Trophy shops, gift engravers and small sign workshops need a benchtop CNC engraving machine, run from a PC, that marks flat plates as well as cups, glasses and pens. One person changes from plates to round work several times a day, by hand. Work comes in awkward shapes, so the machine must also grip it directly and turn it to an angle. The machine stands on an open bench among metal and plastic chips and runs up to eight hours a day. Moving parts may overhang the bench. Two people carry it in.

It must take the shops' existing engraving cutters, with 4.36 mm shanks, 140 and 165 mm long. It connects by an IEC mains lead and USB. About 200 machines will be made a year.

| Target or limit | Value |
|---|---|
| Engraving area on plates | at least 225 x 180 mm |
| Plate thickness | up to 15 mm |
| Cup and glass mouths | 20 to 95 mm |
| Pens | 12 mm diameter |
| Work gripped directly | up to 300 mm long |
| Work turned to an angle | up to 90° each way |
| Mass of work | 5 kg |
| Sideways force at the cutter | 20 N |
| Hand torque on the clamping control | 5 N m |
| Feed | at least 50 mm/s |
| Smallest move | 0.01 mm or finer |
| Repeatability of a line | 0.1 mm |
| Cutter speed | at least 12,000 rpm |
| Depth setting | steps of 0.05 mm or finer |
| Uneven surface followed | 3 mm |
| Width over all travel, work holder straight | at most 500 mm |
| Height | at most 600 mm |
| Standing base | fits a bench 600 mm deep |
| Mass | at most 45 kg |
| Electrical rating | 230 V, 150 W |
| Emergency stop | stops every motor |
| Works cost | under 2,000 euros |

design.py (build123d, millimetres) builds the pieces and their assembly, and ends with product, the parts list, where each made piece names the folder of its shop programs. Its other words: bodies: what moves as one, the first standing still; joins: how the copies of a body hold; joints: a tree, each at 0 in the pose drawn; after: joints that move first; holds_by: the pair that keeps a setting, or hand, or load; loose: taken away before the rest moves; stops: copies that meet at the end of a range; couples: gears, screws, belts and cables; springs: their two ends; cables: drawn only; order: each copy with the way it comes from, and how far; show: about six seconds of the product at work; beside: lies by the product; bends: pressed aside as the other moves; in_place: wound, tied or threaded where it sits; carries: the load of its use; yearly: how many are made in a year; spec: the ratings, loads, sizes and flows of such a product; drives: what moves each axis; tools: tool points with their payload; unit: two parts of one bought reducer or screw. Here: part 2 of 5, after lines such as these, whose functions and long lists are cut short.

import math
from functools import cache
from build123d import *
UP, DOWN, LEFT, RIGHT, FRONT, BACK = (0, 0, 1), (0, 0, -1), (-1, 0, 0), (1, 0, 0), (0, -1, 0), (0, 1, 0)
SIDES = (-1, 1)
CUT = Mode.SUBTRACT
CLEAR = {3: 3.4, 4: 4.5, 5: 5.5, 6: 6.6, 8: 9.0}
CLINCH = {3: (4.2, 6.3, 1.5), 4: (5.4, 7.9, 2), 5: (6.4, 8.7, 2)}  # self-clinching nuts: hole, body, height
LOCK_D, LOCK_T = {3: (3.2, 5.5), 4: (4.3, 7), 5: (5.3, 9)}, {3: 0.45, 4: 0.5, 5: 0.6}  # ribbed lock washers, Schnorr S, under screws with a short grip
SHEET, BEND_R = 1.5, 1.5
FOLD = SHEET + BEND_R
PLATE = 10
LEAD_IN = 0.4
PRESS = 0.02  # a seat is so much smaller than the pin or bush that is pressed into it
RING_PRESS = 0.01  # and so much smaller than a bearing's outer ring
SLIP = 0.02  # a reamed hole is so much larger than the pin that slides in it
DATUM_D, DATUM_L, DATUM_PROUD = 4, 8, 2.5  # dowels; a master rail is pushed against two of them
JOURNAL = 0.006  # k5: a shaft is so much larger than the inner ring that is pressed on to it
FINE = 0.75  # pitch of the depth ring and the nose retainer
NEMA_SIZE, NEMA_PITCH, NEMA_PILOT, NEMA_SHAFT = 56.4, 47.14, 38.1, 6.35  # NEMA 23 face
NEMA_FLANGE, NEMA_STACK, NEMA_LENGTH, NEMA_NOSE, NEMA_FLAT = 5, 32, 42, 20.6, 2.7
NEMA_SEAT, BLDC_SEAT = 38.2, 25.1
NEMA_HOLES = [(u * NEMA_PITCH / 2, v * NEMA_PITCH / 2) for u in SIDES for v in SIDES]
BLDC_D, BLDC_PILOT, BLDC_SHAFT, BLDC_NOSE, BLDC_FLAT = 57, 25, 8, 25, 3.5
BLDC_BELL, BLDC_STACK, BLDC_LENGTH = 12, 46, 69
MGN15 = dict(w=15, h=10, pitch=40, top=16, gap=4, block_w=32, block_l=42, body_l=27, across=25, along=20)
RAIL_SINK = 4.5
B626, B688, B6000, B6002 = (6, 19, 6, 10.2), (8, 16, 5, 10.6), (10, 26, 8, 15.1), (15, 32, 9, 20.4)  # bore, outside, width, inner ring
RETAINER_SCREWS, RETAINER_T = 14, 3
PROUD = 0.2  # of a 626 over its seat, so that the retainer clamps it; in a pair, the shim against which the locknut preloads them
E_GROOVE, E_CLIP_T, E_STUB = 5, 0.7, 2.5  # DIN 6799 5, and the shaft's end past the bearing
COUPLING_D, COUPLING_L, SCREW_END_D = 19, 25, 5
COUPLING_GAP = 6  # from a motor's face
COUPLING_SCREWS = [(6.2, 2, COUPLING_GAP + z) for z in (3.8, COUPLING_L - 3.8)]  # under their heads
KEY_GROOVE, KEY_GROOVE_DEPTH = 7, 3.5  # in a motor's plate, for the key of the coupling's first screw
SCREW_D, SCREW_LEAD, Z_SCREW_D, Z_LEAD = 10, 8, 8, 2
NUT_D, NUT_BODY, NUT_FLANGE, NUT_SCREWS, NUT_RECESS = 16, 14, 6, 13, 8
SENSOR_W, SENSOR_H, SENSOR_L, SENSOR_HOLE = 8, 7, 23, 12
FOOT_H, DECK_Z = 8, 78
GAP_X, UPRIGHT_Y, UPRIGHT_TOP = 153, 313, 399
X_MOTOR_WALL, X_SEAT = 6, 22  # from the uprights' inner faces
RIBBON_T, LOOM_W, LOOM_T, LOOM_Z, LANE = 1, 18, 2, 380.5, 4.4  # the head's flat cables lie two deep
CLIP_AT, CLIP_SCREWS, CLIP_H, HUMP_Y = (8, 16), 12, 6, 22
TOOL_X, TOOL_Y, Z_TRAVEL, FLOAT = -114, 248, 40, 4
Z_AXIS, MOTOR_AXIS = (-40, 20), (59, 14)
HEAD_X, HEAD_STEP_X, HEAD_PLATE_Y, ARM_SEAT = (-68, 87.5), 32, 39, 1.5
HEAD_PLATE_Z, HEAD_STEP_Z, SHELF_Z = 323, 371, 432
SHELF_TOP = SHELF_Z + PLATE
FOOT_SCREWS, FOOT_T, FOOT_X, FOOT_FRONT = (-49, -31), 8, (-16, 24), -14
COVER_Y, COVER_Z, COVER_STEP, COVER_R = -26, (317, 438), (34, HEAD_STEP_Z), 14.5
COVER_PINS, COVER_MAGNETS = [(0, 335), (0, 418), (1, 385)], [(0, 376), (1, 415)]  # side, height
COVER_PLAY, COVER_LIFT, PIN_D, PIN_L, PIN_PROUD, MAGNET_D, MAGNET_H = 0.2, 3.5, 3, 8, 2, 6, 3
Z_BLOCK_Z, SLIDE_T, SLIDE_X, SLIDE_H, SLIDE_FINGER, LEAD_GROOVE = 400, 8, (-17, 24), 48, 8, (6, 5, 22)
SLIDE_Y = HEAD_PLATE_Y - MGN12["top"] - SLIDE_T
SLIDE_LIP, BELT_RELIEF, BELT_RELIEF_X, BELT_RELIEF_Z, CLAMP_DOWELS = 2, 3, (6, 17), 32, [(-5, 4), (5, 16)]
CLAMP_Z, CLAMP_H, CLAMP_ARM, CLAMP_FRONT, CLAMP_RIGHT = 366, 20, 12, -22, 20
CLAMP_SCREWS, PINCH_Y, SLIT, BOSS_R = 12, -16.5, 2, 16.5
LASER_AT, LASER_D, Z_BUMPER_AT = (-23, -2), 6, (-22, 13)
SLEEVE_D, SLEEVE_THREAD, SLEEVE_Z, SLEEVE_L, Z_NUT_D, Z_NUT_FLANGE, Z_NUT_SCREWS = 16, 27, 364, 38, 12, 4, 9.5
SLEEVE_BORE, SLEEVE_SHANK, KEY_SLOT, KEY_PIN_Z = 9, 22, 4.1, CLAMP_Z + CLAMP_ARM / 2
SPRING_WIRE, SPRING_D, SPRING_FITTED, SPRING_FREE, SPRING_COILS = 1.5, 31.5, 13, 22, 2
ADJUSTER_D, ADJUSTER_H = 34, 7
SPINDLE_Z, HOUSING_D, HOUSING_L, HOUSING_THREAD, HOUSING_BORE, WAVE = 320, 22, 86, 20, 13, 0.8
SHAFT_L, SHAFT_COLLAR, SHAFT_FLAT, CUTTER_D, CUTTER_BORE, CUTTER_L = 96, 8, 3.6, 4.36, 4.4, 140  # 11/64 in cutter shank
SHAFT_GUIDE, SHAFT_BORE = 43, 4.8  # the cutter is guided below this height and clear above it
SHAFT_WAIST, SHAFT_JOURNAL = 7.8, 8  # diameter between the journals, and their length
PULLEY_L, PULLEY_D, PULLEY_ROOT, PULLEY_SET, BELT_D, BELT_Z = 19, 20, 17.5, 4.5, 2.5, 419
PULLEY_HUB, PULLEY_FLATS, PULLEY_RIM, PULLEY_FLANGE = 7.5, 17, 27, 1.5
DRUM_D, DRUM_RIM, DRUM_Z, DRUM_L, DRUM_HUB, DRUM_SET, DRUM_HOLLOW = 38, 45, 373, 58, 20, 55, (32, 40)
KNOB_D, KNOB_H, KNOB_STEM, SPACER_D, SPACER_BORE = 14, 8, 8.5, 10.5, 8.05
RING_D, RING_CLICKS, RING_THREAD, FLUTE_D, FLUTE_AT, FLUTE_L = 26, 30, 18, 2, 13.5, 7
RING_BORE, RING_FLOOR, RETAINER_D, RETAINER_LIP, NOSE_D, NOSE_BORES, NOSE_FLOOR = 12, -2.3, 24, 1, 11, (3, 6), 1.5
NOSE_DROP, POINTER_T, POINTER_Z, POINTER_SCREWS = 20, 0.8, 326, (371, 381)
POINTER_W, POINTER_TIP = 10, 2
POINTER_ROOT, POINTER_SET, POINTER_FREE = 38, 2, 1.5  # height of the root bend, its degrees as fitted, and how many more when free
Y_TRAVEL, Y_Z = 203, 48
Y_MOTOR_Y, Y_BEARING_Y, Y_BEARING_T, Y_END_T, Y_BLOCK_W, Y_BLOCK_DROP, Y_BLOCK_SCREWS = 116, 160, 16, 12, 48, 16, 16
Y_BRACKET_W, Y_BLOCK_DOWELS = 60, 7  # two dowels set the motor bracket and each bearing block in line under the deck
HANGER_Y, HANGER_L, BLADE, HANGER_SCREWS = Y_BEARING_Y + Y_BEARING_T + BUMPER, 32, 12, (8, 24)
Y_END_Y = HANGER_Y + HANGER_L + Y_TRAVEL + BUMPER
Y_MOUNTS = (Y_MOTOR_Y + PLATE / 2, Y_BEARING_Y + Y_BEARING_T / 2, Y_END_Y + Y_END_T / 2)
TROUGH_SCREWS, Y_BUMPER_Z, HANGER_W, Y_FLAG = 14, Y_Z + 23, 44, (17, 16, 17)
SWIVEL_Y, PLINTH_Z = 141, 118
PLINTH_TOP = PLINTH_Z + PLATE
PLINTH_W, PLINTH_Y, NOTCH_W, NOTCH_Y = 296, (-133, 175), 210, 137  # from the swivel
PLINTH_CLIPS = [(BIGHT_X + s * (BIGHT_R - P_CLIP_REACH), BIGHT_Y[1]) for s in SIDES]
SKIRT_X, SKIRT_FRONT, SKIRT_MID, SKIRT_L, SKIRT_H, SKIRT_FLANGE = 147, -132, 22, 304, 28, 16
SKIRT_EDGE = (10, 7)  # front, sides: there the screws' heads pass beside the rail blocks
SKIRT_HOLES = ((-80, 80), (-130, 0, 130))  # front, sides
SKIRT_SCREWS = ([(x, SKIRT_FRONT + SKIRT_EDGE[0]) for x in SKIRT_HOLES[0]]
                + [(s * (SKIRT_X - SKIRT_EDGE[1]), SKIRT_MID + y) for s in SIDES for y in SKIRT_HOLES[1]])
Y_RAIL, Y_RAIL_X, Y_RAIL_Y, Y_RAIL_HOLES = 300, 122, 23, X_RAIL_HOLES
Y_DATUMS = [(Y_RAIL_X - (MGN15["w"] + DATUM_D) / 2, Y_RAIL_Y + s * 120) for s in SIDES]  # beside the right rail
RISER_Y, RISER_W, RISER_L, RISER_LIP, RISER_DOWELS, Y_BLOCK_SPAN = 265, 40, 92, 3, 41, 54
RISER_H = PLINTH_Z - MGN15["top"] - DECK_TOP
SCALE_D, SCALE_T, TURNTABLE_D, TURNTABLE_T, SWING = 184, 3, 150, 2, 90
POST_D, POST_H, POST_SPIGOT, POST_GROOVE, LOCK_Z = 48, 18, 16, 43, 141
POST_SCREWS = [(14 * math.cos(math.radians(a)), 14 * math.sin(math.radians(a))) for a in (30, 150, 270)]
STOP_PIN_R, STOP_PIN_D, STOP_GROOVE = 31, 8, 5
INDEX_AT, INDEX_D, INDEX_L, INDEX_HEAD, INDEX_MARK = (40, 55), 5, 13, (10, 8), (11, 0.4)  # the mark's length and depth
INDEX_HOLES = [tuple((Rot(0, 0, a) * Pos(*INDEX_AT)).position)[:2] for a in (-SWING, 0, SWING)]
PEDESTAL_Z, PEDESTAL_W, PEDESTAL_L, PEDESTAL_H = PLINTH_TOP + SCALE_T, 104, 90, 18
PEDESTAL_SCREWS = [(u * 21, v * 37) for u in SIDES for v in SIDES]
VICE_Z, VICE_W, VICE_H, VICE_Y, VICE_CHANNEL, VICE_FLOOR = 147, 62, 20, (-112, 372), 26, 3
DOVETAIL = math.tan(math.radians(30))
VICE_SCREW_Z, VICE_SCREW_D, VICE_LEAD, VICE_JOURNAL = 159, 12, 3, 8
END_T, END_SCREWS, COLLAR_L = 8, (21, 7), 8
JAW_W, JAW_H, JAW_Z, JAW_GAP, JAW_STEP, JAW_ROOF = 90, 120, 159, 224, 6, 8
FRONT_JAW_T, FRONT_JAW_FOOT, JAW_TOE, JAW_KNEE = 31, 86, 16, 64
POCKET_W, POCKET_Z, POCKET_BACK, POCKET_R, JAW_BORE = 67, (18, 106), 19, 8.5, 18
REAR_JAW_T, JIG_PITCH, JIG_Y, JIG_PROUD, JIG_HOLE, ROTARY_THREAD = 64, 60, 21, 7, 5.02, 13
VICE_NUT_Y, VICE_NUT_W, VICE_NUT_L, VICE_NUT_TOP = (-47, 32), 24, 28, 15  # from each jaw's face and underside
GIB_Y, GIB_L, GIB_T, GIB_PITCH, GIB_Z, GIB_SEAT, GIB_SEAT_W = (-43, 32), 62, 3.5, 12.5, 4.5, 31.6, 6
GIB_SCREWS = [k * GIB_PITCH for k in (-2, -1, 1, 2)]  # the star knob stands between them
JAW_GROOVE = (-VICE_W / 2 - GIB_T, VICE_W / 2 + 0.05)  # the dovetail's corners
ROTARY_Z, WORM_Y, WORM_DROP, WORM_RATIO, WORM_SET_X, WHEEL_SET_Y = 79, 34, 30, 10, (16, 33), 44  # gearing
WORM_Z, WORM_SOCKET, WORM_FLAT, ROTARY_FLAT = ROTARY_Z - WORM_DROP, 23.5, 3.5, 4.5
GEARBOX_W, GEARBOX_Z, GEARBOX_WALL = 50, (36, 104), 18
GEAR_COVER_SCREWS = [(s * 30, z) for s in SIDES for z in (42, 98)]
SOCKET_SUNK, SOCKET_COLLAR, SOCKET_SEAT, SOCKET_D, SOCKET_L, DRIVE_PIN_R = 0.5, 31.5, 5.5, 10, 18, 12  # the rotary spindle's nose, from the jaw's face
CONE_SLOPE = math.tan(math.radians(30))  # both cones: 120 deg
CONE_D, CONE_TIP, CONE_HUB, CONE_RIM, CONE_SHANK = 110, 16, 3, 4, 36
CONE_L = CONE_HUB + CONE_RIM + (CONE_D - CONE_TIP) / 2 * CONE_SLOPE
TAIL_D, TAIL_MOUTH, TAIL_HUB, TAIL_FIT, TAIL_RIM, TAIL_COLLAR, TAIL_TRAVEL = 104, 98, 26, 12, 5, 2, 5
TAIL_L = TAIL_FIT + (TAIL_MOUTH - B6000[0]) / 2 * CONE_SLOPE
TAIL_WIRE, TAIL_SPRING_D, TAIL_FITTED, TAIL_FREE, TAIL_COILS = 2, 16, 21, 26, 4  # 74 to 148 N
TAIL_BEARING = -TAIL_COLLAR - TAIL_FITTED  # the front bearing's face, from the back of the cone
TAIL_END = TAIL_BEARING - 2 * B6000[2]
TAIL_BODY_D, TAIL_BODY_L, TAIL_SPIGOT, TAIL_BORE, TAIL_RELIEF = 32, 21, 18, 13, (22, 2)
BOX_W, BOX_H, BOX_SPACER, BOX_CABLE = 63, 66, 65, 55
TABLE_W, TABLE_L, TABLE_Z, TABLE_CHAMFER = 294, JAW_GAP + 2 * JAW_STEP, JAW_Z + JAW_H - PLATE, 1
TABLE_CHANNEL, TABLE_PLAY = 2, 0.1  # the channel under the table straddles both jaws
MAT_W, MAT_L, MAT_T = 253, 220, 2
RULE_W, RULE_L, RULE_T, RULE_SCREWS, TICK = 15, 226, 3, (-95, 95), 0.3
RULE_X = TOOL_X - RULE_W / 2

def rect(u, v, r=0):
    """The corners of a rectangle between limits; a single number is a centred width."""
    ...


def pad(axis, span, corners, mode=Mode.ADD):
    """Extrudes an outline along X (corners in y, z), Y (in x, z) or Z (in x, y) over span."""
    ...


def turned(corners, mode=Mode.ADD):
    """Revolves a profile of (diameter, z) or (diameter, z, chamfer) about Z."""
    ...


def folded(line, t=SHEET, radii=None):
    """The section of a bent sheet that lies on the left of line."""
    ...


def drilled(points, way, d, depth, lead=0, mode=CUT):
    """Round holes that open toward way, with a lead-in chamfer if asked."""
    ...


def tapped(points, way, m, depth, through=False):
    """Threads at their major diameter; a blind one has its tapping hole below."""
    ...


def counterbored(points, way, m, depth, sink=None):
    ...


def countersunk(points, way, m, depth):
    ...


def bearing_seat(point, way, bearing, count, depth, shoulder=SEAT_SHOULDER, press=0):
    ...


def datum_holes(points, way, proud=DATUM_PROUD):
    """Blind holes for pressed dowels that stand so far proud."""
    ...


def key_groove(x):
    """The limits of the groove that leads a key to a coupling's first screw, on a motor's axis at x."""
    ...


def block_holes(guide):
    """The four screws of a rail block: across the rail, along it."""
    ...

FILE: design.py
def make_spindle_block():
    """Origin: the spindle's axis, on the underside"""
    left = SLIDE_X[0]
    clamp = rect((left, CLAMP_RIGHT), (CLAMP_FRONT, SLIDE_Y))
    with BuildPart() as block:
        with BuildSketch() as arm:
            with Locations(Z_AXIS):
                Circle(BOSS_R)
            Polygon((0, -9), (0, SLIDE_Y), (Z_AXIS[0], SLIDE_Y), (Z_AXIS[0] - 11, Z_AXIS[1] - 11), (-30, -9), align=None)
            Polygon(*[corner[:2] for corner in clamp], align=None)
            fillet([arm.vertices().sort_by_distance(near)[0] for near in ((left, -9, 0), (-24, SLIDE_Y, 0), (-51, 8, 0))], 5.5)
        extrude(amount=CLAMP_ARM, dir=UP)
        pad("Z", (0, CLAMP_H), clamp)
        drilled([(0, 0, CLAMP_H)], UP, HOUSING_D, CLAMP_H, LEAD_IN)
        drilled([(*Z_AXIS, CLAMP_ARM)], UP, SLEEVE_D, CLAMP_ARM, LEAD_IN)
        drilled([(*LASER_AT, CLAMP_ARM)], UP, LASER_D + 0.1, CLAMP_ARM)
        pad("Z", (0, CLAMP_H), rect(SLIT, (CLAMP_FRONT, 0)), CUT)
        tapped([(CLAMP_RIGHT, PINCH_Y, CLAMP_H / 2)], RIGHT, 4, CLAMP_RIGHT - left, through=True)
        counterbored([(CLAMP_RIGHT, PINCH_Y, CLAMP_H / 2)], RIGHT, 4, CLAMP_RIGHT, 10)
        tapped([(s * CLAMP_SCREWS, SLIDE_Y, CLAMP_H / 2) for s in SIDES], BACK, 4, 8)
        datum_holes([(x, SLIDE_Y, z) for x, z in CLAMP_DOWELS], BACK, DATUM_L / 2)
        tapped([(CLAMP_RIGHT, 0, z - CLAMP_Z) for z in POINTER_SCREWS], RIGHT, 3, 5.5)
        drilled([(Z_AXIS[0] - BOSS_R, Z_AXIS[1], KEY_PIN_Z - CLAMP_Z)], LEFT, 4 - PRESS, BOSS_R)
    return block.part


def make_nut_sleeve():
    """Carries the Z nut and sinks in the spindle block against the spring"""
    shank, pin = SLEEVE_SHANK, KEY_PIN_Z - SLEEVE_Z
    with BuildPart() as sleeve:
        turned([(SLEEVE_BORE, 0), (SLEEVE_D - 0.05, 0, 0.5), (SLEEVE_D - 0.05, shank), (SLEEVE_THREAD, shank, 0.7), (SLEEVE_THREAD, SLEEVE_L, 0.7),
                (Z_NUT_D, SLEEVE_L, 0.3), (Z_NUT_D, shank + 1), (SLEEVE_BORE, shank + 1)])
        with BuildSketch(Plane.YZ.offset(-SLEEVE_D / 2)):
            with Locations((0, pin + FLOAT / 2)):
                SlotOverall(FLOAT + KEY_SLOT, KEY_SLOT, rotation=90)
        extrude(amount=SLEEVE_D / 2, mode=CUT)
        tapped([(0, s * Z_NUT_SCREWS, SLEEVE_L) for s in SIDES], UP, 3, 7.5)
    return sleeve.part


def make_spring_adjuster():
    """Knurled; M27 x 1"""
    with BuildPart() as ring:
        turned([(SLEEVE_THREAD, 0), (ADJUSTER_D, 0, 0.5), (ADJUSTER_D, ADJUSTER_H, 0.5), (SLEEVE_THREAD, ADJUSTER_H)])
    return ring.part


def make_pressure_spring():
    """Drawn as the room that its coils take"""
    with BuildPart() as spring:
        turned(rect((SPRING_D - 2 * SPRING_WIRE, SPRING_D), (0, SPRING_FITTED)))
    return spring.part


def make_spindle_housing():
    """M20 x 0.75 at its foot for the depth ring. Both outer rings slide in, and the wave spring keeps the lower one on its shoulder"""
    seat, width, body = B688[1], B688[2], HOUSING_D - 0.02
    with BuildPart() as housing:
        turned([(seat, 0, 0.3), (HOUSING_THREAD, 0, 0.5), (HOUSING_THREAD, 10), (18.8, 10), (18.8, 12), (body, 12, 0.3), (body, HOUSING_L, 0.5),
                (seat, HOUSING_L, 0.3), (seat, HOUSING_L - width - WAVE), (HOUSING_BORE, HOUSING_L - width - WAVE), (HOUSING_BORE, width), (seat, width)])
    return housing.part


def make_spindle_shaft():
    """Origin: on its shoulder"""
    journal, seat, low, high = B688[0] + JOURNAL, B688[0] - 0.02, SHAFT_JOURNAL, HOUSING_L - SHAFT_JOURNAL
    with BuildPart() as shaft:
        turned([(CUTTER_BORE, -SHAFT_COLLAR), (10, -SHAFT_COLLAR, 0.5), (10, 0), (journal, 0), (journal, low), (SHAFT_WAIST, low + 1), (SHAFT_WAIST, high - 1),
                (journal, high), (journal, HOUSING_L - 0.5), (seat, HOUSING_L), (seat, SHAFT_L, 0.4),
                (SHAFT_BORE, SHAFT_L), (SHAFT_BORE, SHAFT_GUIDE), (CUTTER_BORE, SHAFT_GUIDE)])
        pad("Y", 10, rect((SHAFT_FLAT, 5), (HOUSING_L + PULLEY_SET - 3, HOUSING_L + PULLEY_SET + 3)), CUT)
    return shaft.part


def make_bearing_spacer():
    with BuildPart() as spacer:
        turned(rect((SPACER_BORE, SPACER_D), (0, HOUSING_L - 2 * B688[2])))
    return spacer.part


def make_spindle_pulley():
    """A spool whose flanges keep the belt at any skew. A 17 mm spanner holds it while the cutter's knob is turned in its M8 x 1 left-hand thread"""
    low, high = PULLEY_HUB + PULLEY_FLANGE, PULLEY_L - PULLEY_FLANGE
    with BuildPart() as pulley:
        turned([(B688[0], 0), (10, 0), (10, 1.5), (PULLEY_D, 1.5, 0.4), (PULLEY_D, PULLEY_HUB), (PULLEY_RIM, PULLEY_HUB, 0.4), (PULLEY_RIM, low), (PULLEY_ROOT, low),
                (PULLEY_ROOT, high), (PULLEY_RIM, high), (PULLEY_RIM, PULLEY_L, 0.4), (B688[0], PULLEY_L)])
        for s in SIDES:
            pad("Y", (s * PULLEY_FLATS / 2, s * PULLEY_D), rect(PULLEY_D, (0, PULLEY_HUB)), CUT)
        tapped([(PULLEY_D / 2, 0, PULLEY_SET)], RIGHT, 3, PULLEY_D / 2, through=True)
    return pulley.part


def make_motor_drum():
    """The belt walks along it through the whole Z stroke; the controller keeps it turning whenever Z moves"""
    rim = DRUM_RIM
    with BuildPart() as drum:
        turned([(DRUM_HOLLOW[0], 0, 0.4), (rim, 0, 0.4), (rim, 2), (DRUM_D, 2), (DRUM_D, 50), (rim, 50), (rim, 52, 0.4), (DRUM_HUB, 52), (DRUM_HUB, DRUM_L, 0.4),
                (BLDC_SHAFT, DRUM_L), (BLDC_SHAFT, DRUM_HOLLOW[1]), DRUM_HOLLOW])
        tapped([(DRUM_HUB / 2, 0, DRUM_SET)], RIGHT, 3, DRUM_HUB / 2, through=True)
    return drum.part


def make_cutter_knob():
    """Knurled; M8 x 1, left hand, so that the cut tightens it"""
    with BuildPart() as knob:
        turned([(CUTTER_BORE, -KNOB_STEM), (8, -KNOB_STEM, 0.6), (8, -1.5), (6.6, -1.5), (6.6, 0), (KNOB_D, 0, 0.4), (KNOB_D, KNOB_H, 0.4), (CUTTER_BORE, KNOB_H)])
        tapped([(KNOB_D / 2, 0, KNOB_H / 2)], RIGHT, 3, KNOB_D / 2, through=True)
    return knob.part


def make_depth_ring():
    """Thirty clicks on a 0.75 pitch: 0.025 mm each. Origin: level with the housing's foot"""
    with BuildPart() as ring:
        turned([(RING_BORE, -10), (RING_THREAD, -10, 0.5), (RING_THREAD, -5.5), (16.8, -5.5), (16.8, -4), (RING_D, -4, 0.4), (RING_D, 10),
                (HOUSING_THREAD, 10), (HOUSING_THREAD, -1), (HOUSING_THREAD - FINE, -1), (HOUSING_THREAD - FINE, RING_FLOOR), (RING_BORE, RING_FLOOR)])
        with Locations((0, 0, 10)), PolarLocations(FLUTE_AT, RING_CLICKS):
            Cylinder(FLUTE_D / 2, FLUTE_L, align=(Align.CENTER, Align.CENTER, Align.MAX), mode=CUT)
    return ring.part


def make_nose_retainer():
    """Knurled; M18 x 0.75. Origin: on its lower face."""
    with BuildPart() as retainer:
        turned([(NOSE_D + 0.2, 0), (RETAINER_D, 0, 0.5), (RETAINER_D, 8, 0.5), (RING_THREAD, 8), (RING_THREAD, 2.3), (RING_THREAD - FINE, 2.3),
                (RING_THREAD - FINE, RETAINER_LIP), (NOSE_D + 0.2, RETAINER_LIP)])
    return retainer.part


def make_nose():
    """Rides on the work. Origin: on its tip."""
    with BuildPart() as nose:
        turned([(NOSE_BORES[0], 0), (7, 0), (NOSE_D, 2), (NOSE_D, 8.5), (15, 8.5), (15, 10), (NOSE_BORES[1], 10), (NOSE_BORES[1], NOSE_FLOOR), (NOSE_BORES[0], NOSE_FLOOR)])
    return nose.part


def make_pointer():
    """A leaf spring whose point presses into the ring's flutes with 3 N, and with 5 N over a crest. Origin: level with the point, under the face that is screwed down"""
    reach, top = CLAMP_RIGHT - FLUTE_AT + FLUTE_D / 2, CLAMP_Z + CLAMP_H - POINTER_Z
    heel = POINTER_T - POINTER_ROOT * math.tan(math.radians(POINTER_SET))
    with BuildPart() as pointer:
        pad("Y", POINTER_W, folded([(-reach, 0), (heel, 0), (POINTER_T, POINTER_ROOT), (POINTER_T, top)], POINTER_T, [4 * POINTER_T] * 2))
        for s in SIDES:
            pad("Z", (0, POINTER_T), [(-reach, 0), (POINTER_TIP - reach, s * POINTER_TIP), (POINTER_TIP - reach, s * POINTER_W), (-reach, s * POINTER_W)], CUT)
        drilled([(POINTER_T, 0, z - POINTER_Z) for z in POINTER_SCREWS], RIGHT, CLEAR[3], POINTER_T)
    return pointer.part


def make_head_cover():
    """Hangs on three pins and is steadied by two magnets. Lifted and drawn forward by hand, it lays open the cutter's knob and set screw,
    the pulley's flats and the pressure ring. Origin: in front of the spindle's axis, at the lower edge of the front face."""
    left, right, depth = HEAD_X[0] - SHEET - COVER_PLAY, HEAD_X[1] + SHEET + COVER_PLAY, HEAD_PLATE_Y + PLATE - COVER_Y
    front, back = (depth - PLATE / 2 + s * CLEAR[PIN_D] / 2 for s in SIDES)
    step_x, step_z = COVER_STEP[0], COVER_STEP[1] - COVER_Z[0]
    with BuildPart() as cover:
        pad("Z", (0, COVER_Z[1] - COVER_Z[0]), folded([(left, depth), (left, 0), (right, 0), (right, depth)], radii=[COVER_R, BEND_R]))
        pad("Y", (0, depth), [(step_x - 10, -1), (step_x - 10, 0), (step_x, 0, 5), (step_x, step_z, 2), (right + 1, step_z), (right + 1, -1)], CUT)
        for side, z in COVER_PINS:  # hooked slots
            wall, pin = (left, right)[side], z - COVER_Z[0]
            top, (low, high) = pin + PIN_D / 2, (pin - COVER_LIFT + s * CLEAR[PIN_D] / 2 for s in SIDES)
            pad("X", (wall, wall - SIDES[side] * SHEET), [(depth, low), (depth, high), (back, high, 0.5), (back, top, 1), (front, top, 1), (front, low, 1.5)], CUT)
    return cover.part


# ================================================================ Y axis and plinth
def hung_block(width, drop, thickness):
    """A block that hangs under the deck on two M5 and two dowels. Origin: the screw's axis, on its front face."""
    top = DECK_Z - Y_Z
    pad("Y", (0, thickness), rect(width, (-drop, top)))
    tapped([(s * Y_BLOCK_SCREWS, thickness / 2, top) for s in SIDES], UP, 5, 9.5)
    drilled([(s * Y_BLOCK_DOWELS, thickness / 2, top) for s in SIDES], UP, DATUM_D + SLIP, DATUM_L - 2, LEAD_IN)


def make_y_motor_bracket():
    with BuildPart() as bracket:
        hung_block(Y_BRACKET_W, Y_BRACKET_W / 2, PLATE)
        pad("Y", (PLATE - KEY_GROOVE_DEPTH, PLATE), rect(key_groove(0), (-Y_BRACKET_W / 2, 0)), CUT)
        drilled([(0, 0, 0)], FRONT, NEMA_SEAT, PLATE, LEAD_IN)
        tapped([(u, 0, v) for u, v in NEMA_HOLES], FRONT, 4, PLATE, through=True)
    return bracket.part


def make_y_bearing_block():
    with BuildPart() as block:
        hung_block(Y_BLOCK_W, Y_BLOCK_DROP, Y_BEARING_T)
        bearing_seat((0, 0, 0), FRONT, B626, 2, Y_BEARING_T)
        tapped([(s * RETAINER_SCREWS, 0, 0) for s in SIDES], FRONT, 3, 8)
        tapped([(s * TROUGH_SCREWS, Y_BEARING_T / 2, -Y_BLOCK_DROP) for s in SIDES], DOWN, 4, 8)
    return block.part


def make_y_end_block():
    with BuildPart() as block:
        hung_block(Y_BLOCK_W, Y_BLOCK_DROP, Y_END_T)
        bearing_seat((0, 0, 0), FRONT, B626, 1, Y_END_T, press=RING_PRESS)
        tapped([(s * TROUGH_SCREWS, Y_END_T / 2, -Y_BLOCK_DROP) for s in SIDES], DOWN, 4, 8)
    return block.part


def make_y_hanger():
    """Joins the Y nut to the plinth through the deck. Origin: the screw's axis, on its front face"""
    top, head, half, shoulder = PLINTH_Z - Y_Z, HANGER_L - NUT_RECESS, HANGER_W / 2, Y_FLAG[2]
    with BuildPart() as hanger:
        pad("Y", (0, HANGER_L), [(-half, -12), (half, -12), (half, shoulder), (BLADE / 2, shoulder, 6.5), (BLADE / 2, top), (-BLADE / 2, top),
                                 (-BLADE / 2, shoulder, 6.5), (-half, shoulder)])
        pad("Y", (head, HANGER_L), rect(HANGER_W + 4, (-14, shoulder + 1)), CUT)
        tapped([Y_FLAG], UP, 5, 9)
        drilled([(0, head, 0)], BACK, NUT_D, head, LEAD_IN)
        tapped([(s * NUT_SCREWS, head, 0) for s in SIDES], BACK, 3, 7.5)
        tapped([(0, y, top) for y in HANGER_SCREWS], UP, 5, 9)
    return hanger.part


def make_chip_trough():
    """Keeps what falls through the deck's slot from the electrics. Origin: under the bearing block's front edge"""
    half = Y_BLOCK_W / 2 + SHEET + 0.3
    with BuildPart() as trough:
        pad("Y", (0, Y_END_Y + Y_END_T - Y_BEARING_Y), folded([(-half, 36), (-half, -SHEET), (half, -SHEET), (half, 36)]))
        drilled([(s * TROUGH_SCREWS, y - Y_BEARING_Y, 0) for s in SIDES for y in Y_MOUNTS[1:]], UP, CLEAR[4], SHEET)
    return trough.part


def make_plinth_plate():
    """Origin: the swivel's axis, on the underside."""
    half, (front, back) = PLINTH_W / 2, PLINTH_Y
    with BuildPart() as plate:
        pad("Z", (0, PLATE), [(-half, front, 2), (half, front, 2), (half, back, 2), (NOTCH_W / 2, back, 2), (NOTCH_W / 2, NOTCH_Y, 6.5),
                              (-NOTCH_W / 2, NOTCH_Y, 6.5), (-NOTCH_W / 2, back, 2), (-half, back, 2)])
        tapped([(s * Y_RAIL_X, Y_RAIL_Y + y, 0) for s in SIDES for y in Y_RAIL_HOLES], DOWN, 3, 6)
        datum_holes([(x, y, 0) for x, y in Y_DATUMS], DOWN)
        tapped([(x, y, 0) for x, y in SKIRT_SCREWS], DOWN, 3, 6)
        drilled([(x, y, PLATE) for x, y in INDEX_HOLES], UP, INDEX_D + SLIP, PLATE, LEAD_IN)
        drilled([(0, 0, PLATE)], UP, POST_SPIGOT, PLATE, LEAD_IN)
        tapped([(x, y, PLATE) for x, y in POST_SCREWS], UP, 5, PLATE, through=True)
        tapped([(x, y, PLATE) for x, y in PLINTH_CLIPS], UP, 3, 7)
        drilled([(0, STOP_PIN_R, PLATE)], UP, STOP_PIN_D - PRESS, PLATE)
        counterbored([(0, HANGER_Y + y - SWIVEL_Y, PLATE) for y in HANGER_SCREWS], UP, 5, PLATE)
    return plate.part


def skirt_angle(length, screws, edge):
    """A strip along x whose flange is screwed under the plinth. Origin: the middle of its upper outer edge."""
    pad("X", length, folded([(SKIRT_FLANGE, 0), (0, 0), (0, -SKIRT_H)]))
    drilled([(x, edge, 0) for x in screws], UP, CLEAR[3], SHEET)


def make_front_skirt():
    """Its flange is short, to pass between the rails, and has a relief at each end"""
    with BuildPart() as skirt:
        skirt_angle(NOTCH_W, SKIRT_HOLES[0], SKIRT_EDGE[0])
        pad("Y", (0, SHEET), rect(2 * SKIRT_X, (-SKIRT_H, -FOLD - 2)))
        for s in SIDES:
            pad("Y", (0, SHEET), rect(sorted((s * (NOTCH_W / 2 + SHEET), s * SKIRT_X)), (-SKIRT_H, 0)))
    return skirt.part


def make_side_skirt():
    with BuildPart() as skirt:
        skirt_angle(SKIRT_L, SKIRT_HOLES[1], SKIRT_EDGE[1])
    return skirt.part


def make_y_riser():
    """Carries two rail blocks against its lip. The right one is dowelled square to X; the left one follows its rail. Origin: the middle of the underside"""
    with BuildPart() as riser:
        pad("Z", (0, RISER_H + RISER_LIP), rect(RISER_W, RISER_L, 2))
        pad("Z", (RISER_H, RISER_H + RISER_LIP), rect((-RISER_W / 2, MGN15["block_w"] / 2), RISER_L), CUT)
        drilled([(0, s * RISER_DOWELS, 0) for s in SIDES], DOWN, DATUM_D + SLIP, DATUM_L - 2, LEAD_IN)
        counterbored([(u, s * Y_BLOCK_SPAN / 2 + v, 0) for s in SIDES for u, v in block_holes(MGN15)], DOWN, 3, RISER_H, RISER_H - 9)
        tapped([(0, s * Y_BLOCK_SPAN / 2, 0) for s in SIDES], DOWN, 5, RISER_H, through=True)
    return riser.part


# ================================================================ swivel, vice and table
def make_swivel_post():
    """Origin: on its shoulder"""
    groove, d = LOCK_Z - PLINTH_TOP, POST_D - 0.05
    with BuildPart() as post:
        turned([(0, -6), (POST_SPIGOT - 0.02, -6, 0.5), (POST_SPIGOT - 0.02, 0), (d, 0, 0.3), (d, groove - 3.1), (POST_GROOVE, groove - 3.1),
                (POST_GROOVE, groove + 3.1), (d, groove + 3.1), (d, POST_H, 0.5), (0, POST_H)])
        counterbored([(x, y, POST_H) for x, y in POST_SCREWS], UP, 5, POST_H)
    return post.part


def scale_ticks():
    """Angle, inner and outer radius of each tick of the swivel's scale."""
    return [(a, TURNTABLE_D / 2 + 1, SCALE_D / 2 - (7 if a % 15 else 3)) for a in range(0, 360, 5)]


def make_scale_disc():
    """Also the swivel's thrust washer."""
    with BuildPart() as disc:
        turned(rect((POST_D + 0.3, SCALE_D), (0, SCALE_T)))
        drilled([(0, STOP_PIN_R, SCALE_T)], UP, STOP_PIN_D + 0.2, SCALE_T)
        drilled([(x, y, SCALE_T) for x, y in INDEX_HOLES], UP, INDEX_D + 0.5, SCALE_T)
        with BuildSketch(Plane.XY.offset(SCALE_T)):
            for a, r0, r1 in scale_ticks():
                with Locations(Rot(0, 0, a) * Pos((r0 + r1) / 2, 0)):
                    Rectangle(r1 - r0, TICK)
        extrude(amount=-TICK, mode=CUT)
    return disc.part

def make_pedestal():
    """Origin: the swivel's axis, on the underside."""
    seat, lock = VICE_Z - PEDESTAL_Z, LOCK_Z - PEDESTAL_Z
    swing, (mark, cut) = SWING - math.degrees(0.5 / STOP_PIN_R), INDEX_MARK
    with BuildPart() as pedestal:
        turned(rect((0, TURNTABLE_D), (0, TURNTABLE_T)))
        pad("Z", (0, PEDESTAL_H), rect(PEDESTAL_W, PEDESTAL_L, 30))
        pad("Y", TURNTABLE_D, rect(VICE_W + 0.2, (seat, PEDESTAL_H)), CUT)
        drilled([(0, 0, 0)], DOWN, POST_D, PEDESTAL_H, LEAD_IN)
        with BuildSketch():  # the stop pin's groove
            with BuildLine() as path:
                CenterArc((0, 0), STOP_PIN_R, 90 - swing, 2 * swing)
            SlotArc(path.wire(), STOP_PIN_D + 1)
        extrude(amount=STOP_GROOVE, dir=UP, mode=CUT)
        counterbored([(x, y, 0) for x, y in PEDESTAL_SCREWS], DOWN, 5, seat, 7)
        drilled([(*INDEX_AT, TURNTABLE_T)], UP, INDEX_D + SLIP, TURNTABLE_T)
        pad("X", (TURNTABLE_D / 2 - mark, TURNTABLE_D / 2), [(-cut, TURNTABLE_T), (0, TURNTABLE_T - cut), (cut, TURNTABLE_T)], CUT)  # the scale is read here
        for s in SIDES:
            tapped([(s * PEDESTAL_W / 2, 0, lock)], (s, 0, 0), 6, PEDESTAL_W / 2, through=True)
            drilled([(s * PEDESTAL_W / 2, 0, lock)], (s, 0, 0), CLEAR[6], 14)
    return pedestal.part


def make_index_pin():
    """Knurled; sets the vice square at 0 and at 90 deg each way, and takes the handwheel's torque there. Origin: under its head"""
    d, (head, height) = INDEX_D - SLIP, INDEX_HEAD
    with BuildPart() as pin:
        turned([(0, -INDEX_L), (d, -INDEX_L, 0.8), (d, 0), (head, 0, 0.4), (head, height, 0.4), (0, height)])
    return pin.part


def vice_section():
    """The steel dovetail beam: x, z."""
    half, neck = VICE_W / 2, JAW_Z - VICE_Z - 1.5
    right = [(half, 0), (half, neck), (half - (VICE_H - neck) * DOVETAIL, neck), (half - DOVETAIL, VICE_H - 1), (half - DOVETAIL, VICE_H),
             (VICE_CHANNEL / 2, VICE_H), (VICE_CHANNEL / 2, VICE_FLOOR)]
    return right + [(-x, z) for x, z in right[::-1]]


def make_vice_beam():
    """Origin: the swivel's axis, on the underside."""
    ends = [y - SWIVEL_Y for y in VICE_Y]
    with BuildPart() as beam:
        pad("Y", ends, vice_section())
        tapped([(x, y, 0) for x, y in PEDESTAL_SCREWS], DOWN, 5, 9)
        for y, way in zip(ends, (FRONT, BACK)):
            tapped([(s * END_SCREWS[0], y, END_SCREWS[1]) for s in SIDES], way, 5, 10)
    return beam.part


def make_vice_end_plate():
    """Origin: the middle of its lower inner edge."""
    with BuildPart() as plate:
        pad("Y", (-END_T, 0), rect(VICE_W, (0, VICE_H), 1))
        drilled([(0, 0, VICE_SCREW_Z - VICE_Z)], BACK, VICE_JOURNAL + 2 - PRESS, END_T, LEAD_IN)
        drilled([(s * END_SCREWS[0], 0, END_SCREWS[1]) for s in SIDES], BACK, CLEAR[5], END_T)
    return plate.part


def jaw_slide(span, side):
    """What both jaws share: table step, jig pins, dovetail, gib screws and the nut's pocket."""
    way, (left, right) = SIDES[side], JAW_GROOVE
    pad("X", JAW_W, rect((0, way * JAW_STEP), (JAW_H - PLATE + TABLE_CHANNEL, JAW_H)), CUT)
    drilled([(s * JIG_PITCH / 2, way * JIG_Y, JAW_H) for s in SIDES], UP, JIG_HOLE, 9)
    pad("Y", span, [(left + JAW_ROOF * DOVETAIL, 0), (right - JAW_ROOF * DOVETAIL, 0), (right, JAW_ROOF), (left, JAW_ROOF)], CUT)
    nut = VICE_NUT_Y[side]
    pad("Z", (0, VICE_NUT_TOP), rect(VICE_NUT_W + 0.2, (nut - VICE_NUT_L / 2 - 0.05, nut + VICE_NUT_L / 2 + 0.05), 3.5), CUT)
    tapped([(-JAW_W / 2, GIB_Y[side] + y, GIB_Z) for y in GIB_SCREWS], LEFT, 5, 16, through=True)


def make_front_jaw():
    """Origin: the middle of the gripping face's lower edge."""
    with BuildPart() as jaw:
        pad("X", JAW_W, [(0, 0), (0, JAW_H), (-FRONT_JAW_T, JAW_H), (-FRONT_JAW_T, JAW_KNEE, 10), (-FRONT_JAW_FOOT, JAW_TOE), (-FRONT_JAW_FOOT, 0)])
        pad("Y", (-FRONT_JAW_FOOT, -POCKET_BACK), rect(POCKET_W, POCKET_Z, POCKET_R), CUT)
        jaw_slide((-FRONT_JAW_FOOT, 0), 0)
        tapped([(-JAW_W / 2, GIB_Y[0], GIB_Z)], LEFT, 4, 16, through=True)
        drilled([(0, -POCKET_BACK, ROTARY_Z)], FRONT, JAW_BORE, POCKET_BACK, 0.8)  # takes the tail housing's spigot
        drilled([(0, VICE_NUT_Y[0], 0)], DOWN, CLEAR[8], POCKET_Z[0])
    return jaw.part


def make_rear_jaw():
    """Also the rotary axis's gearbox. Origin: the middle of the gripping face's lower edge."""
    half = JAW_W / 2
    with BuildPart() as jaw:
        pad("X", JAW_W, rect((0, REAR_JAW_T), (0, JAW_H)))
        jaw_slide((0, REAR_JAW_T), 1)
        pad("Y", (GEARBOX_WALL, REAR_JAW_T), rect(GEARBOX_W, GEARBOX_Z, POCKET_R), CUT)
        drilled([(0, 0, ROTARY_Z)], FRONT, B6002[1] - 5, GEARBOX_WALL)
        drilled([(0, 0, ROTARY_Z)], FRONT, B6002[1] - RING_PRESS, SOCKET_SEAT + B6002[2], LEAD_IN)
        bearing_seat((-half - PROUD, WORM_Y, WORM_Z), LEFT, B626, 1, half)
        tapped([(-half, WORM_Y + s * RETAINER_SCREWS, WORM_Z) for s in SIDES], LEFT, 3, 8)
        drilled([(half, WORM_Y, WORM_Z)], RIGHT, 24, half)
        drilled([(half, WORM_Y, WORM_Z)], RIGHT, NEMA_SEAT, 2, LEAD_IN)
        tapped([(half, WORM_Y + u, WORM_Z + v) for u, v in NEMA_HOLES], RIGHT, 4, 8.5)
        tapped([(x, REAR_JAW_T, z) for x, z in GEAR_COVER_SCREWS], BACK, 4, 8)
        drilled([(WORM_SET_X[1], REAR_JAW_T, WORM_Z)], BACK, CLEAR[4], REAR_JAW_T - WORM_Y)  # under the gear cover, for the set screw on the motor's shaft
        tapped([(0, WHEEL_SET_Y, JAW_H)], UP, 6, JAW_H - GEARBOX_Z[1], through=True)  # for grease, and the key of the wheel's set screw
        tapped([(0, REAR_JAW_T, (JAW_ROOF + VICE_NUT_TOP) / 2)], BACK, 3, REAR_JAW_T - VICE_NUT_Y[1], through=True)
    return jaw.part


def gib_section():
    """The bevelled strip between a jaw and the beam: x, z from the jaw's underside."""
    return [(-VICE_W / 2 - t + (JAW_ROOF - z) * DOVETAIL, z) for t, z in ((GIB_T - 0.2, 0.3), (0.03, 0.3), (0.03, JAW_ROOF - 0.2), (GIB_T - 0.2, JAW_ROOF - 0.2))]


def make_gib():
    """Its five seats take the screws' tips"""
    with BuildPart() as gib:
        pad("Y", GIB_L, [(x + GIB_SEAT, z - GIB_Z) for x, z in gib_section()])
        for y in (0, *GIB_SCREWS):
            pad("Z", 2 * JAW_ROOF, rect((-GIB_T, 0), (y - GIB_SEAT_W / 2, y + GIB_SEAT_W / 2)), CUT)
    return gib.part


def make_gear_cover():
    """Origin: the rotary axis, on the joint face"""
    low, high = (z - ROTARY_Z for z in GEARBOX_Z)
    with BuildPart() as cover:
        pad("Y", (0, PLATE), rect(GEARBOX_W + 22, (low - 6, high + 6), 6))
        pad("Y", (-2, 0), rect(GEARBOX_W - 0.1, (low + 0.05, high - 0.05), POCKET_R))
        bearing_seat((0, PLATE, 0), BACK, B6000, 1, PLATE + 2, 22, RING_PRESS)
        counterbored([(x, PLATE, z - ROTARY_Z) for x, z in GEAR_COVER_SCREWS], BACK, 4, PLATE)
    return cover.part


def make_rotary_spindle():
    """Its nose lies below the jaw's face, with a socket and a hole for the cone's shank and drive pin; M10 x 1 at the back. Origin: on the jaw's face"""
    d, back, socket, collar, wheel = B6000[0], REAR_JAW_T + PLATE, SOCKET_D + SLIP, SOCKET_SEAT - 0.5, WORM_Y - 5
    with BuildPart() as spindle:
        turned([(0, SOCKET_SUNK + SOCKET_L), (socket, SOCKET_SUNK + SOCKET_L), (socket, SOCKET_SUNK, 0.5), (SOCKET_COLLAR, SOCKET_SUNK, 0.3), (SOCKET_COLLAR, collar),
                (B6002[3] - 0.4, collar), (B6002[3] - 0.4, SOCKET_SEAT), (B6002[0], SOCKET_SEAT), (B6002[0], wheel, 0.5), (d, wheel),
                (d, back + ROTARY_THREAD, 0.7), (0, back + ROTARY_THREAD)])
        drilled([(DRIVE_PIN_R, 0, SOCKET_SUNK)], DOWN, PIN_D + 0.2, collar - SOCKET_SUNK)
        pad("Y", 12, rect((ROTARY_FLAT, d), (WHEEL_SET_Y - 3, WHEEL_SET_Y + 3)), CUT)
    return spindle.part


def make_rotary_cone():
    """Plugs into the rotary spindle when the table is out. It drives cups and glasses by mouths of 16 to 108, and a pen by the hollow in its tip.
    Origin: on the back of its hub"""
    bore = SOCKET_D - PRESS
    with BuildPart() as cone:
        turned([(bore, 0), (30, 0, 0.4), (30, CONE_HUB), (CONE_D, CONE_HUB, 0.5), (CONE_D, CONE_HUB + CONE_RIM), (CONE_TIP, CONE_L), (bore, CONE_L, 2)])
        drilled([(DRIVE_PIN_R, 0, 0)], DOWN, PIN_D - PRESS, PIN_L / 2 + 1)
    return cone.part


def make_tail_cone():
    """A hollow cone that centres feet and ends of 10 to 98 and presses the work on to the rotary cone. Origin: on the back of its hub"""
    rim = TAIL_L - TAIL_RIM
    with BuildPart() as cone:
        turned([(B6000[0], 0), (TAIL_HUB, 0, 0.5), (TAIL_HUB, rim - (TAIL_D - TAIL_HUB) / 2 * CONE_SLOPE), (TAIL_D, rim), (TAIL_D, TAIL_L, 0.5),
                (TAIL_MOUTH, TAIL_L), (B6000[0], TAIL_FIT)])
    return cone.part


def make_tail_shaft():
    """Pressed into the tail cone; it slides in the two bearings against the spring, as far as its step. Origin: on the back of the cone"""
    fit, journal, guide, step = B6000[0] + 2 * PRESS, B6000[0] - SLIP, TAIL_SPRING_D - 2 * TAIL_WIRE - 0.4, TAIL_BEARING + TAIL_TRAVEL
    with BuildPart() as shaft:
        turned([(0, TAIL_END), (journal, TAIL_END, 0.4), (journal, step), (guide, step), (guide, -TAIL_COLLAR), (TAIL_SPRING_D + 2, -TAIL_COLLAR),
                (TAIL_SPRING_D + 2, 0), (fit, 0), (fit, TAIL_FIT - 2, 0.6), (0, TAIL_FIT - 2)])
        tapped([(0, 0, TAIL_END)], DOWN, 6, 10)
    return shaft.part


def make_tail_spring():
    """Drawn as the room that its coils take"""
    with BuildPart() as spring:
        turned(rect((TAIL_SPRING_D - 2 * TAIL_WIRE, TAIL_SPRING_D), (0, TAIL_FITTED)))
    return spring.part


def make_tail_housing():
    """Its spigot plugs into the front jaw's bore. Origin: on the front bearing's face"""
    seat, floor, spigot, (relief, deeper) = B6000[1] - RING_PRESS, -2 * B6000[2], JAW_BORE - 0.04, TAIL_RELIEF
    end = -TAIL_BODY_L - TAIL_SPIGOT
    with BuildPart() as housing:
        turned([(TAIL_BORE, end), (spigot, end, 0.8), (spigot, -TAIL_BODY_L), (TAIL_BODY_D, -TAIL_BODY_L, 0.5), (TAIL_BODY_D, 0, 0.5), (seat, 0, LEAD_IN),
                (seat, floor), (relief, floor), (relief, floor - deeper), (TAIL_BORE, floor - deeper)])
    return housing.part


def make_worm_shaft():
    """Origin: the middle of the worm"""
    half, journal = JAW_W / 2, B626[0] + JOURNAL
    ring = -half - PROUD  # the bearing's outer face
    groove = ring - E_CLIP_T - 0.05
    with BuildPart() as shaft:
        turned([(0, ring - E_STUB), (journal, ring - E_STUB, 0.4), (journal, groove), (E_GROOVE, groove), (E_GROOVE, ring), (journal, ring),
                (journal, ring + B626[2]), (7.98, ring + B626[2], 0.3), (7.98, 20), (14, 20, 0.3), (14, half - 3, 0.4),
                (NEMA_SHAFT, half - 3), (NEMA_SHAFT, WORM_SOCKET), (0, WORM_SOCKET)])
        pad("Y", 10, rect((WORM_FLAT, 5), (WORM_SET_X[0] - 3, WORM_SET_X[0] + 3)), CUT)
        tapped([(7, 0, WORM_SET_X[1])], RIGHT, 3, 7, through=True)
    return shaft.part


def make_motor_box():
    """Origin: the motor's axis, on the jaw's side."""
    end = NEMA_FLANGE + BOX_SPACER + SHEET
    w, h, relief = BOX_W / 2, BOX_H / 2, FOLD + 1.5
    with BuildPart() as box:
        pad("Z", BOX_H - 2 * relief, folded([(end - relief, -w), (end, -w), (end, w), (end - relief, w)]))
        pad("Y", BOX_W - 2 * relief, folded([(end - relief, -h), (end, -h), (end, h), (end - relief, h)]))
        for s in SIDES:
            pad("Y", (s * (w - SHEET), s * w), rect((0.5, end - relief), BOX_H))
            pad("Z", (s * (h - SHEET), s * h), rect((0.5, end - relief), BOX_W - 2 * SHEET - 0.4))
        drilled([(end, u, v) for u, v in NEMA_HOLES[1:3]], RIGHT, CLEAR[4], SHEET)
        drilled([(BOX_CABLE, w, 0)], BACK, 9, SHEET)
    return box.part


def make_table():
    """Origin: the middle of the underside."""
    with BuildPart() as table:
        pad("Z", (0, PLATE), rect(TABLE_W, TABLE_L, 4))
        chamfer(table.edges().group_by(Axis.Z)[-1], TABLE_CHAMFER)
        pad("Y", TABLE_L, rect(JAW_W + TABLE_PLAY, (0, TABLE_CHANNEL)), CUT)
        tapped([(RULE_X - 3, y, PLATE) for y in RULE_SCREWS], UP, 3, PLATE, through=True)
    return table.part


def rule_ticks():
    """Place and length of each tick of the rule: every 5 mm from the tool's home."""
    return [(TOOL_Y - SWIVEL_Y - y, 3 if y % 10 else 5) for y in range(0, Y_TRAVEL + 8, 5)]


def make_rule():
    with BuildPart() as rule:
        pad("Z", (0, RULE_T), rect(RULE_W, RULE_L, 1))
        countersunk([(-3, y, RULE_T) for y in RULE_SCREWS], UP, 3, RULE_T)
        with BuildSketch(Plane.XY.offset(RULE_T)):
            for y, length in rule_ticks():
                with Locations((RULE_W / 2 - 1 - length / 2, y)):
                    Rectangle(length, TICK)
        extrude(amount=-TICK, mode=CUT)
    return rule.part


def make_holding_mat():
    with BuildPart() as mat:
        pad("Z", (0, MAT_T), rect(MAT_W, MAT_L, 1))
    return mat.part


# ================================================================ standard fasteners
CAP_HEAD = {3: (5.5, 2.5), 4: (7, 3), 5: (8.5, 4), 6: (10, 5)}  # diameter, key
BUTTON_HEAD = {3: (5.7, 2), 4: (7.6, 2.5), 5: (9.5, 3)}


def hexagon(across, z0, z1, mode=Mode.ADD):
    with BuildSketch(Plane.XY.offset(z0)) as sketch:
        RegularPolygon(across / 2, 6, major_radius=False)
    extrude(sketch.sketch, amount=z1 - z0, mode=mode)


@cache
def make_cap_screw(m, length):
    head, key = CAP_HEAD[m]
    with BuildPart() as screw:
        turned([(0, -length), (m, -length, 0.12 * m), (m, 0), (head, 0), (head, m, 0.08 * m), (0, m)])
        hexagon(key, 0.45 * m, m, CUT)
    return screw.part


@cache
def make_button_screw(m, length):
    (head, key), h = BUTTON_HEAD[m], 0.55 * m
    with BuildPart() as screw:
        turned([(0, -length), (m, -length, 0.12 * m), (m, 0), (head, 0), (head, 0.15 * h), (0.9 * head, 0.4 * h), (0.48 * head, h), (0, h)])
        hexagon(key, 0.35 * h, h, CUT)
    return screw.part


@cache
def make_countersunk_screw(m, length):
    with BuildPart() as screw:
        turned([(0, -length), (m, -length, 0.1 * m), (m, -0.62 * m), (2.24 * m, 0), (0, 0)])
        hexagon(BUTTON_HEAD[m][1], -0.44 * m, 0, CUT)
    return screw.part


@cache
def make_set_screw(m, length):
    with BuildPart() as screw:
        turned([(0, -length), (m, -length, 0.11 * m), (m, 0), (0, 0)])
        hexagon(m / 2, -0.39 * length, 0, CUT)
    return screw.part


@cache
def make_nut(m, across, height, crown=0):
    """A hexagon nut; crown: the collar of a nylon-insert nut."""
    with BuildPart() as nut:
        hexagon(across, 0, height)
        turned([(m, 0), (1.16 * across, 0, 0.07 * across), (1.16 * across, height, 0.07 * across), (m, height)], Mode.INTERSECT)
        if crown:
            turned([(m, height), (0.94 * across, height), (0.94 * across, height + crown, 0.7), (m, height + crown)])
    return nut.part


def make_dome_nut():
    with BuildPart() as nut:
        hexagon(13, 0, 6.4)
        turned(rect((0, 12.3), (6.4, 9.8)))
        with Locations((0, 0, 9.8)):
            Sphere(6.15)
        drilled([(0, 0, 0)], DOWN, 8, 9.6)
    return nut.part


@cache
def make_pin(d, length):
    with BuildPart() as pin:
        turned([(0, 0), (d, 0, d / 10), (d, length, d / 10), (0, length)])
    return pin.part


def make_stud(m, length):
    with BuildPart() as stud:
        turned([(0, -length), (m, -length, 0.6), (m, 0), (0, 0)])
    return stud.part


def make_turned(*corners):
    """A plain round bought part."""
    with BuildPart() as part:
        turned(corners)
    return part.part


def make_clinch_nut(m):
    shank, body, height = CLINCH[m]
    return make_turned((m, -0.9), (shank, -0.9), (shank, 0), (body, 0), (body, height), (m, height))


@cache
def make_lock_washer(m):
    """Drawn as it is pressed flat, without its ribs"""
    return make_turned(*rect(LOCK_D[m], (0, LOCK_T[m])))


def make_e_clip():
    """It opens toward +x."""
    with BuildPart() as clip:
        turned(rect((E_GROOVE, 11), (0, E_CLIP_T)))
        pad("Z", (0, E_CLIP_T), rect((0, 6), 4.1), CUT)
    return clip.part


def raceway(d, width):
    """Where the balls run in the inner ring."""
    return [(d, width / 2 - 1), (d - 1, width / 2 - 0.8), (d - 1, width / 2 + 0.8), (d, width / 2 + 1)]


def make_inner_ring(bearing):
    bore, _, width, ring = bearing
    return make_turned((bore, 0), (ring, 0), *raceway(ring, width), (ring, width), (bore, width))


def make_outer_ring(bearing):
    _, outside, width, ring = bearing
    return make_turned((ring + 0.1, 0.3), (0.83 * outside, 0.3), (0.83 * outside, 0), (outside, 0), (outside, width),
                       (0.83 * outside, width), (0.83 * outside, width - 0.3), (ring + 0.1, width - 0.3), *raceway(ring + 0.1, width)[::-1])


# ================================================================ bought units
def stepper_section():
    a, b = NEMA_SIZE / 2, 18.5
    corner = [(a, b, 1), (b, b, 3), (b, a, 1)]
    return corner + [(-u, v, r) for u, v, r in corner[::-1]] + [(-u, -v, r) for u, v, r in corner] + [(u, -v, r) for u, v, r in corner[::-1]]


def motor_face(size, pilot, shaft):
    pad("Z", (0, NEMA_FLANGE), rect(size, size, 4))
    turned(rect((0, pilot), (-1.6, 0)))
    drilled([(u, v, NEMA_FLANGE) for u, v in NEMA_HOLES], UP, 5, NEMA_FLANGE)
    drilled([(0, 0, NEMA_FLANGE)], UP, shaft + 0.1, NEMA_FLANGE + 2)


def motor_rotor(shaft, nose, flat, core):
    """Origin: on the mounting face; the shaft points to -z and has a flat."""
    with BuildPart() as rotor:
        turned([(0, -nose), (shaft, -nose, 0.4), (shaft, core[0] + 0.05), (26, core[0] + 0.05), (26, core[1] - 0.05), (0, core[1] - 0.05)])
        pad("Y", 10, rect((flat, 5), (-nose, -5)), CUT)
    return rotor.part


def make_stepper_flange():
    with BuildPart() as flange:
        motor_face(NEMA_SIZE, NEMA_PILOT, NEMA_SHAFT)
    return flange.part


def make_stepper_stator():
    with BuildPart() as stator:
        pad("Z", (NEMA_FLANGE, NEMA_STACK), stepper_section())
        drilled([(0, 0, NEMA_STACK)], UP, 26.2, NEMA_STACK)
    return stator.part


def make_stepper_cap():
    with BuildPart() as cap:
        pad("Z", (NEMA_STACK, NEMA_LENGTH), stepper_section())
        chamfer(cap.edges().group_by(Axis.Z)[-1], 0.5)
    return cap.part


def make_stepper_rotor():
    return motor_rotor(NEMA_SHAFT, NEMA_NOSE, NEMA_FLAT, (NEMA_FLANGE, NEMA_STACK))


def make_spindle_motor_flange():
    with BuildPart() as flange:
        motor_face(BLDC_D, BLDC_PILOT, BLDC_SHAFT)
        turned(rect((BLDC_SHAFT + 0.1, BLDC_D - 1), (NEMA_FLANGE, BLDC_BELL)))
    return flange.part


def make_spindle_motor_stator():
    return make_turned(*rect((26.2, BLDC_D - 1.5), (BLDC_BELL, BLDC_STACK)))


def make_spindle_motor_cap():
    return make_turned((0, BLDC_STACK), (BLDC_D, BLDC_STACK), (BLDC_D, BLDC_LENGTH, 1), (0, BLDC_LENGTH))


def make_spindle_motor_rotor():
    return motor_rotor(BLDC_SHAFT, BLDC_NOSE, BLDC_FLAT, (BLDC_BELL, BLDC_STACK))


def rail_section(guide, play=0):
    w, h = guide["w"] / 2 + play, guide["h"]
    right = [(w, 0), (w, h - 4), (w - 1, h - 3), (w, h - 2), (w, h + play)]
    return right + [(-x, z) for x, z in right[::-1]]


def make_rail(guide, length, holes):
    """Along y. Origin: the middle of its foot."""
    with BuildPart() as rail:
        pad("Y", length, rail_section(guide))
        drilled([(0, y, guide["h"]) for y in holes], UP, 3.5, guide["h"])
        drilled([(0, y, guide["h"]) for y in holes], UP, 6, RAIL_SINK)
    return rail.part


def make_rail_block(guide):
    """Origin: under its middle, level with the rail's foot."""
    with BuildPart() as block:
        pad("Y", guide["body_l"], rect(guide["block_w"], (guide["gap"], guide["top"])))
        pad("Y", guide["block_l"], rect(guide["block_w"] - 1, (guide["gap"], guide["top"] - 0.5), 1))  # end caps and wipers
        pad("Y", guide["block_l"], rail_section(guide, 0.04), CUT)
        drilled([(u, v, guide["top"]) for u, v in block_holes(guide)], UP, 3, 4)
    return block.part


def lead_screw(*steps):
    """A rolled screw with machined ends: diameter and end of each step, from the motor's face along z."""
    corners, z = [(0, NEMA_NOSE + 1)], NEMA_NOSE + 1
    for d, end in steps:
        corners += [(d, z), (d, end)]
        z = end
    corners[1], corners[-1] = (*corners[1], 0.4), (*corners[-1], 0.5)
    return make_turned(*corners, (0, z))


X_MOTOR_X = -GAP_X - X_MOTOR_WALL
X_THRUST = GAP_X + X_SEAT - X_MOTOR_X  # from the motor's face to the locknut
Y_THRUST = Y_BEARING_Y - Y_MOTOR_Y
COUPLING_END = COUPLING_GAP + COUPLING_L


def make_x_screw():
    return lead_screw((SCREW_END_D, COUPLING_END + 0.5), (SCREW_D, X_THRUST - 2 * B626[2]), (B626[0], X_THRUST + 10))


def make_y_screw():
    """Its far end floats in the bearing."""
    end = Y_END_Y - Y_MOTOR_Y
    return lead_screw((SCREW_END_D, COUPLING_END + 1), (B626[0], Y_THRUST + 2 * B626[2]), (SCREW_D, end - 0.5), (B626[0], end + B626[2] + 1))


def make_z_screw():
    ring = SHELF_TOP - HEAD_PLATE_Z + FOOT_T  # the bearing's lower face
    return lead_screw((SCREW_END_D, COUPLING_END + 0.5), (Z_SCREW_D, ring - B626[2]), (B626[0] + JOURNAL, ring), (E_GROOVE, ring + E_CLIP_T + 0.05), (B626[0], ring + E_STUB))


def make_screw_nut():
    """Polymer anti-backlash nut. Origin: under its flange."""
    with BuildPart() as nut:
        pad("Z", (0, NUT_FLANGE), rect(36, 20, 4.5))
        turned([(0, -NUT_BODY), (NUT_D - 0.1, -NUT_BODY, 0.5), (NUT_D - 0.1, 0), (0, 0)])
        drilled([(0, 0, NUT_FLANGE)], UP, SCREW_D + 0.1, NUT_FLANGE + NUT_BODY)
        drilled([(s * NUT_SCREWS, 0, NUT_FLANGE) for s in SIDES], UP, CLEAR[3], NUT_FLANGE)
    return nut.part


def make_z_nut():
    with BuildPart() as nut:
        turned([(Z_SCREW_D + 0.1, -14), (Z_NUT_D - 0.1, -14, 0.4), (Z_NUT_D - 0.1, 0), (26, 0), (26, Z_NUT_FLANGE), (Z_SCREW_D + 0.1, Z_NUT_FLANGE)])
        drilled([(0, s * Z_NUT_SCREWS, Z_NUT_FLANGE) for s in SIDES], UP, CLEAR[3], Z_NUT_FLANGE)
    return nut.part


def make_coupling():
    """Clamping beam coupling. Origin: on the motor's face."""
    with BuildPart() as coupling:
        turned([(NEMA_SHAFT, COUPLING_GAP), (COUPLING_D, COUPLING_GAP, 0.5), (COUPLING_D, COUPLING_END, 0.5), (SCREW_END_D, COUPLING_END),
                (SCREW_END_D, NEMA_NOSE + 0.5), (NEMA_SHAFT, NEMA_NOSE + 0.5)])
        for z in (8, 11, 14, 17):
            turned(rect((12, COUPLING_D), (COUPLING_GAP + z - 0.3, COUPLING_GAP + z + 0.3)), CUT)
        for x, y, z in COUPLING_SCREWS:
            pad("Z", (z - 4, z + 4), rect((0, COUPLING_D), 1), CUT)
            drilled([(x, 10, z)], BACK, 3, 20)
            drilled([(x, 10, z)], BACK, 3.2, 10)
            drilled([(x, 10, z)], BACK, 5.8, 10 - y)
    return coupling.part


def make_sensor():
    """Flat inductive switch that looks along +z from near its tip. Origin: under the tip; its lead leaves toward +y."""
    with BuildPart() as sensor:
        pad("Z", (0, SENSOR_H), rect(SENSOR_W, (0, SENSOR_L), 1))
        drilled([(0, SENSOR_HOLE, SENSOR_H)], UP, 3.2, SENSOR_H)
    return sensor.part


def make_cable_clip():
    with BuildPart() as clip:
        pad("Y", 8, rect(2 * CLIP_SCREWS + 6, (0, CLIP_H), 1))
        pad("Y", 8, rect(LOOM_W, (0, LOOM_T)), CUT)
        drilled([(s * CLIP_SCREWS, 0, CLIP_H) for s in SIDES], UP, CLEAR[3], CLIP_H)
    return clip.part


def make_ribbon_clip():
    """The cables run along x."""
    with BuildPart() as clip:
        pad("X", 12, rect(LOOM_W + 3, (0, LOOM_T + 2), 0.5))
        pad("X", 12, rect(LOOM_W + 0.4, (0.8, 0.8 + LOOM_T)), CUT)
    return clip.part
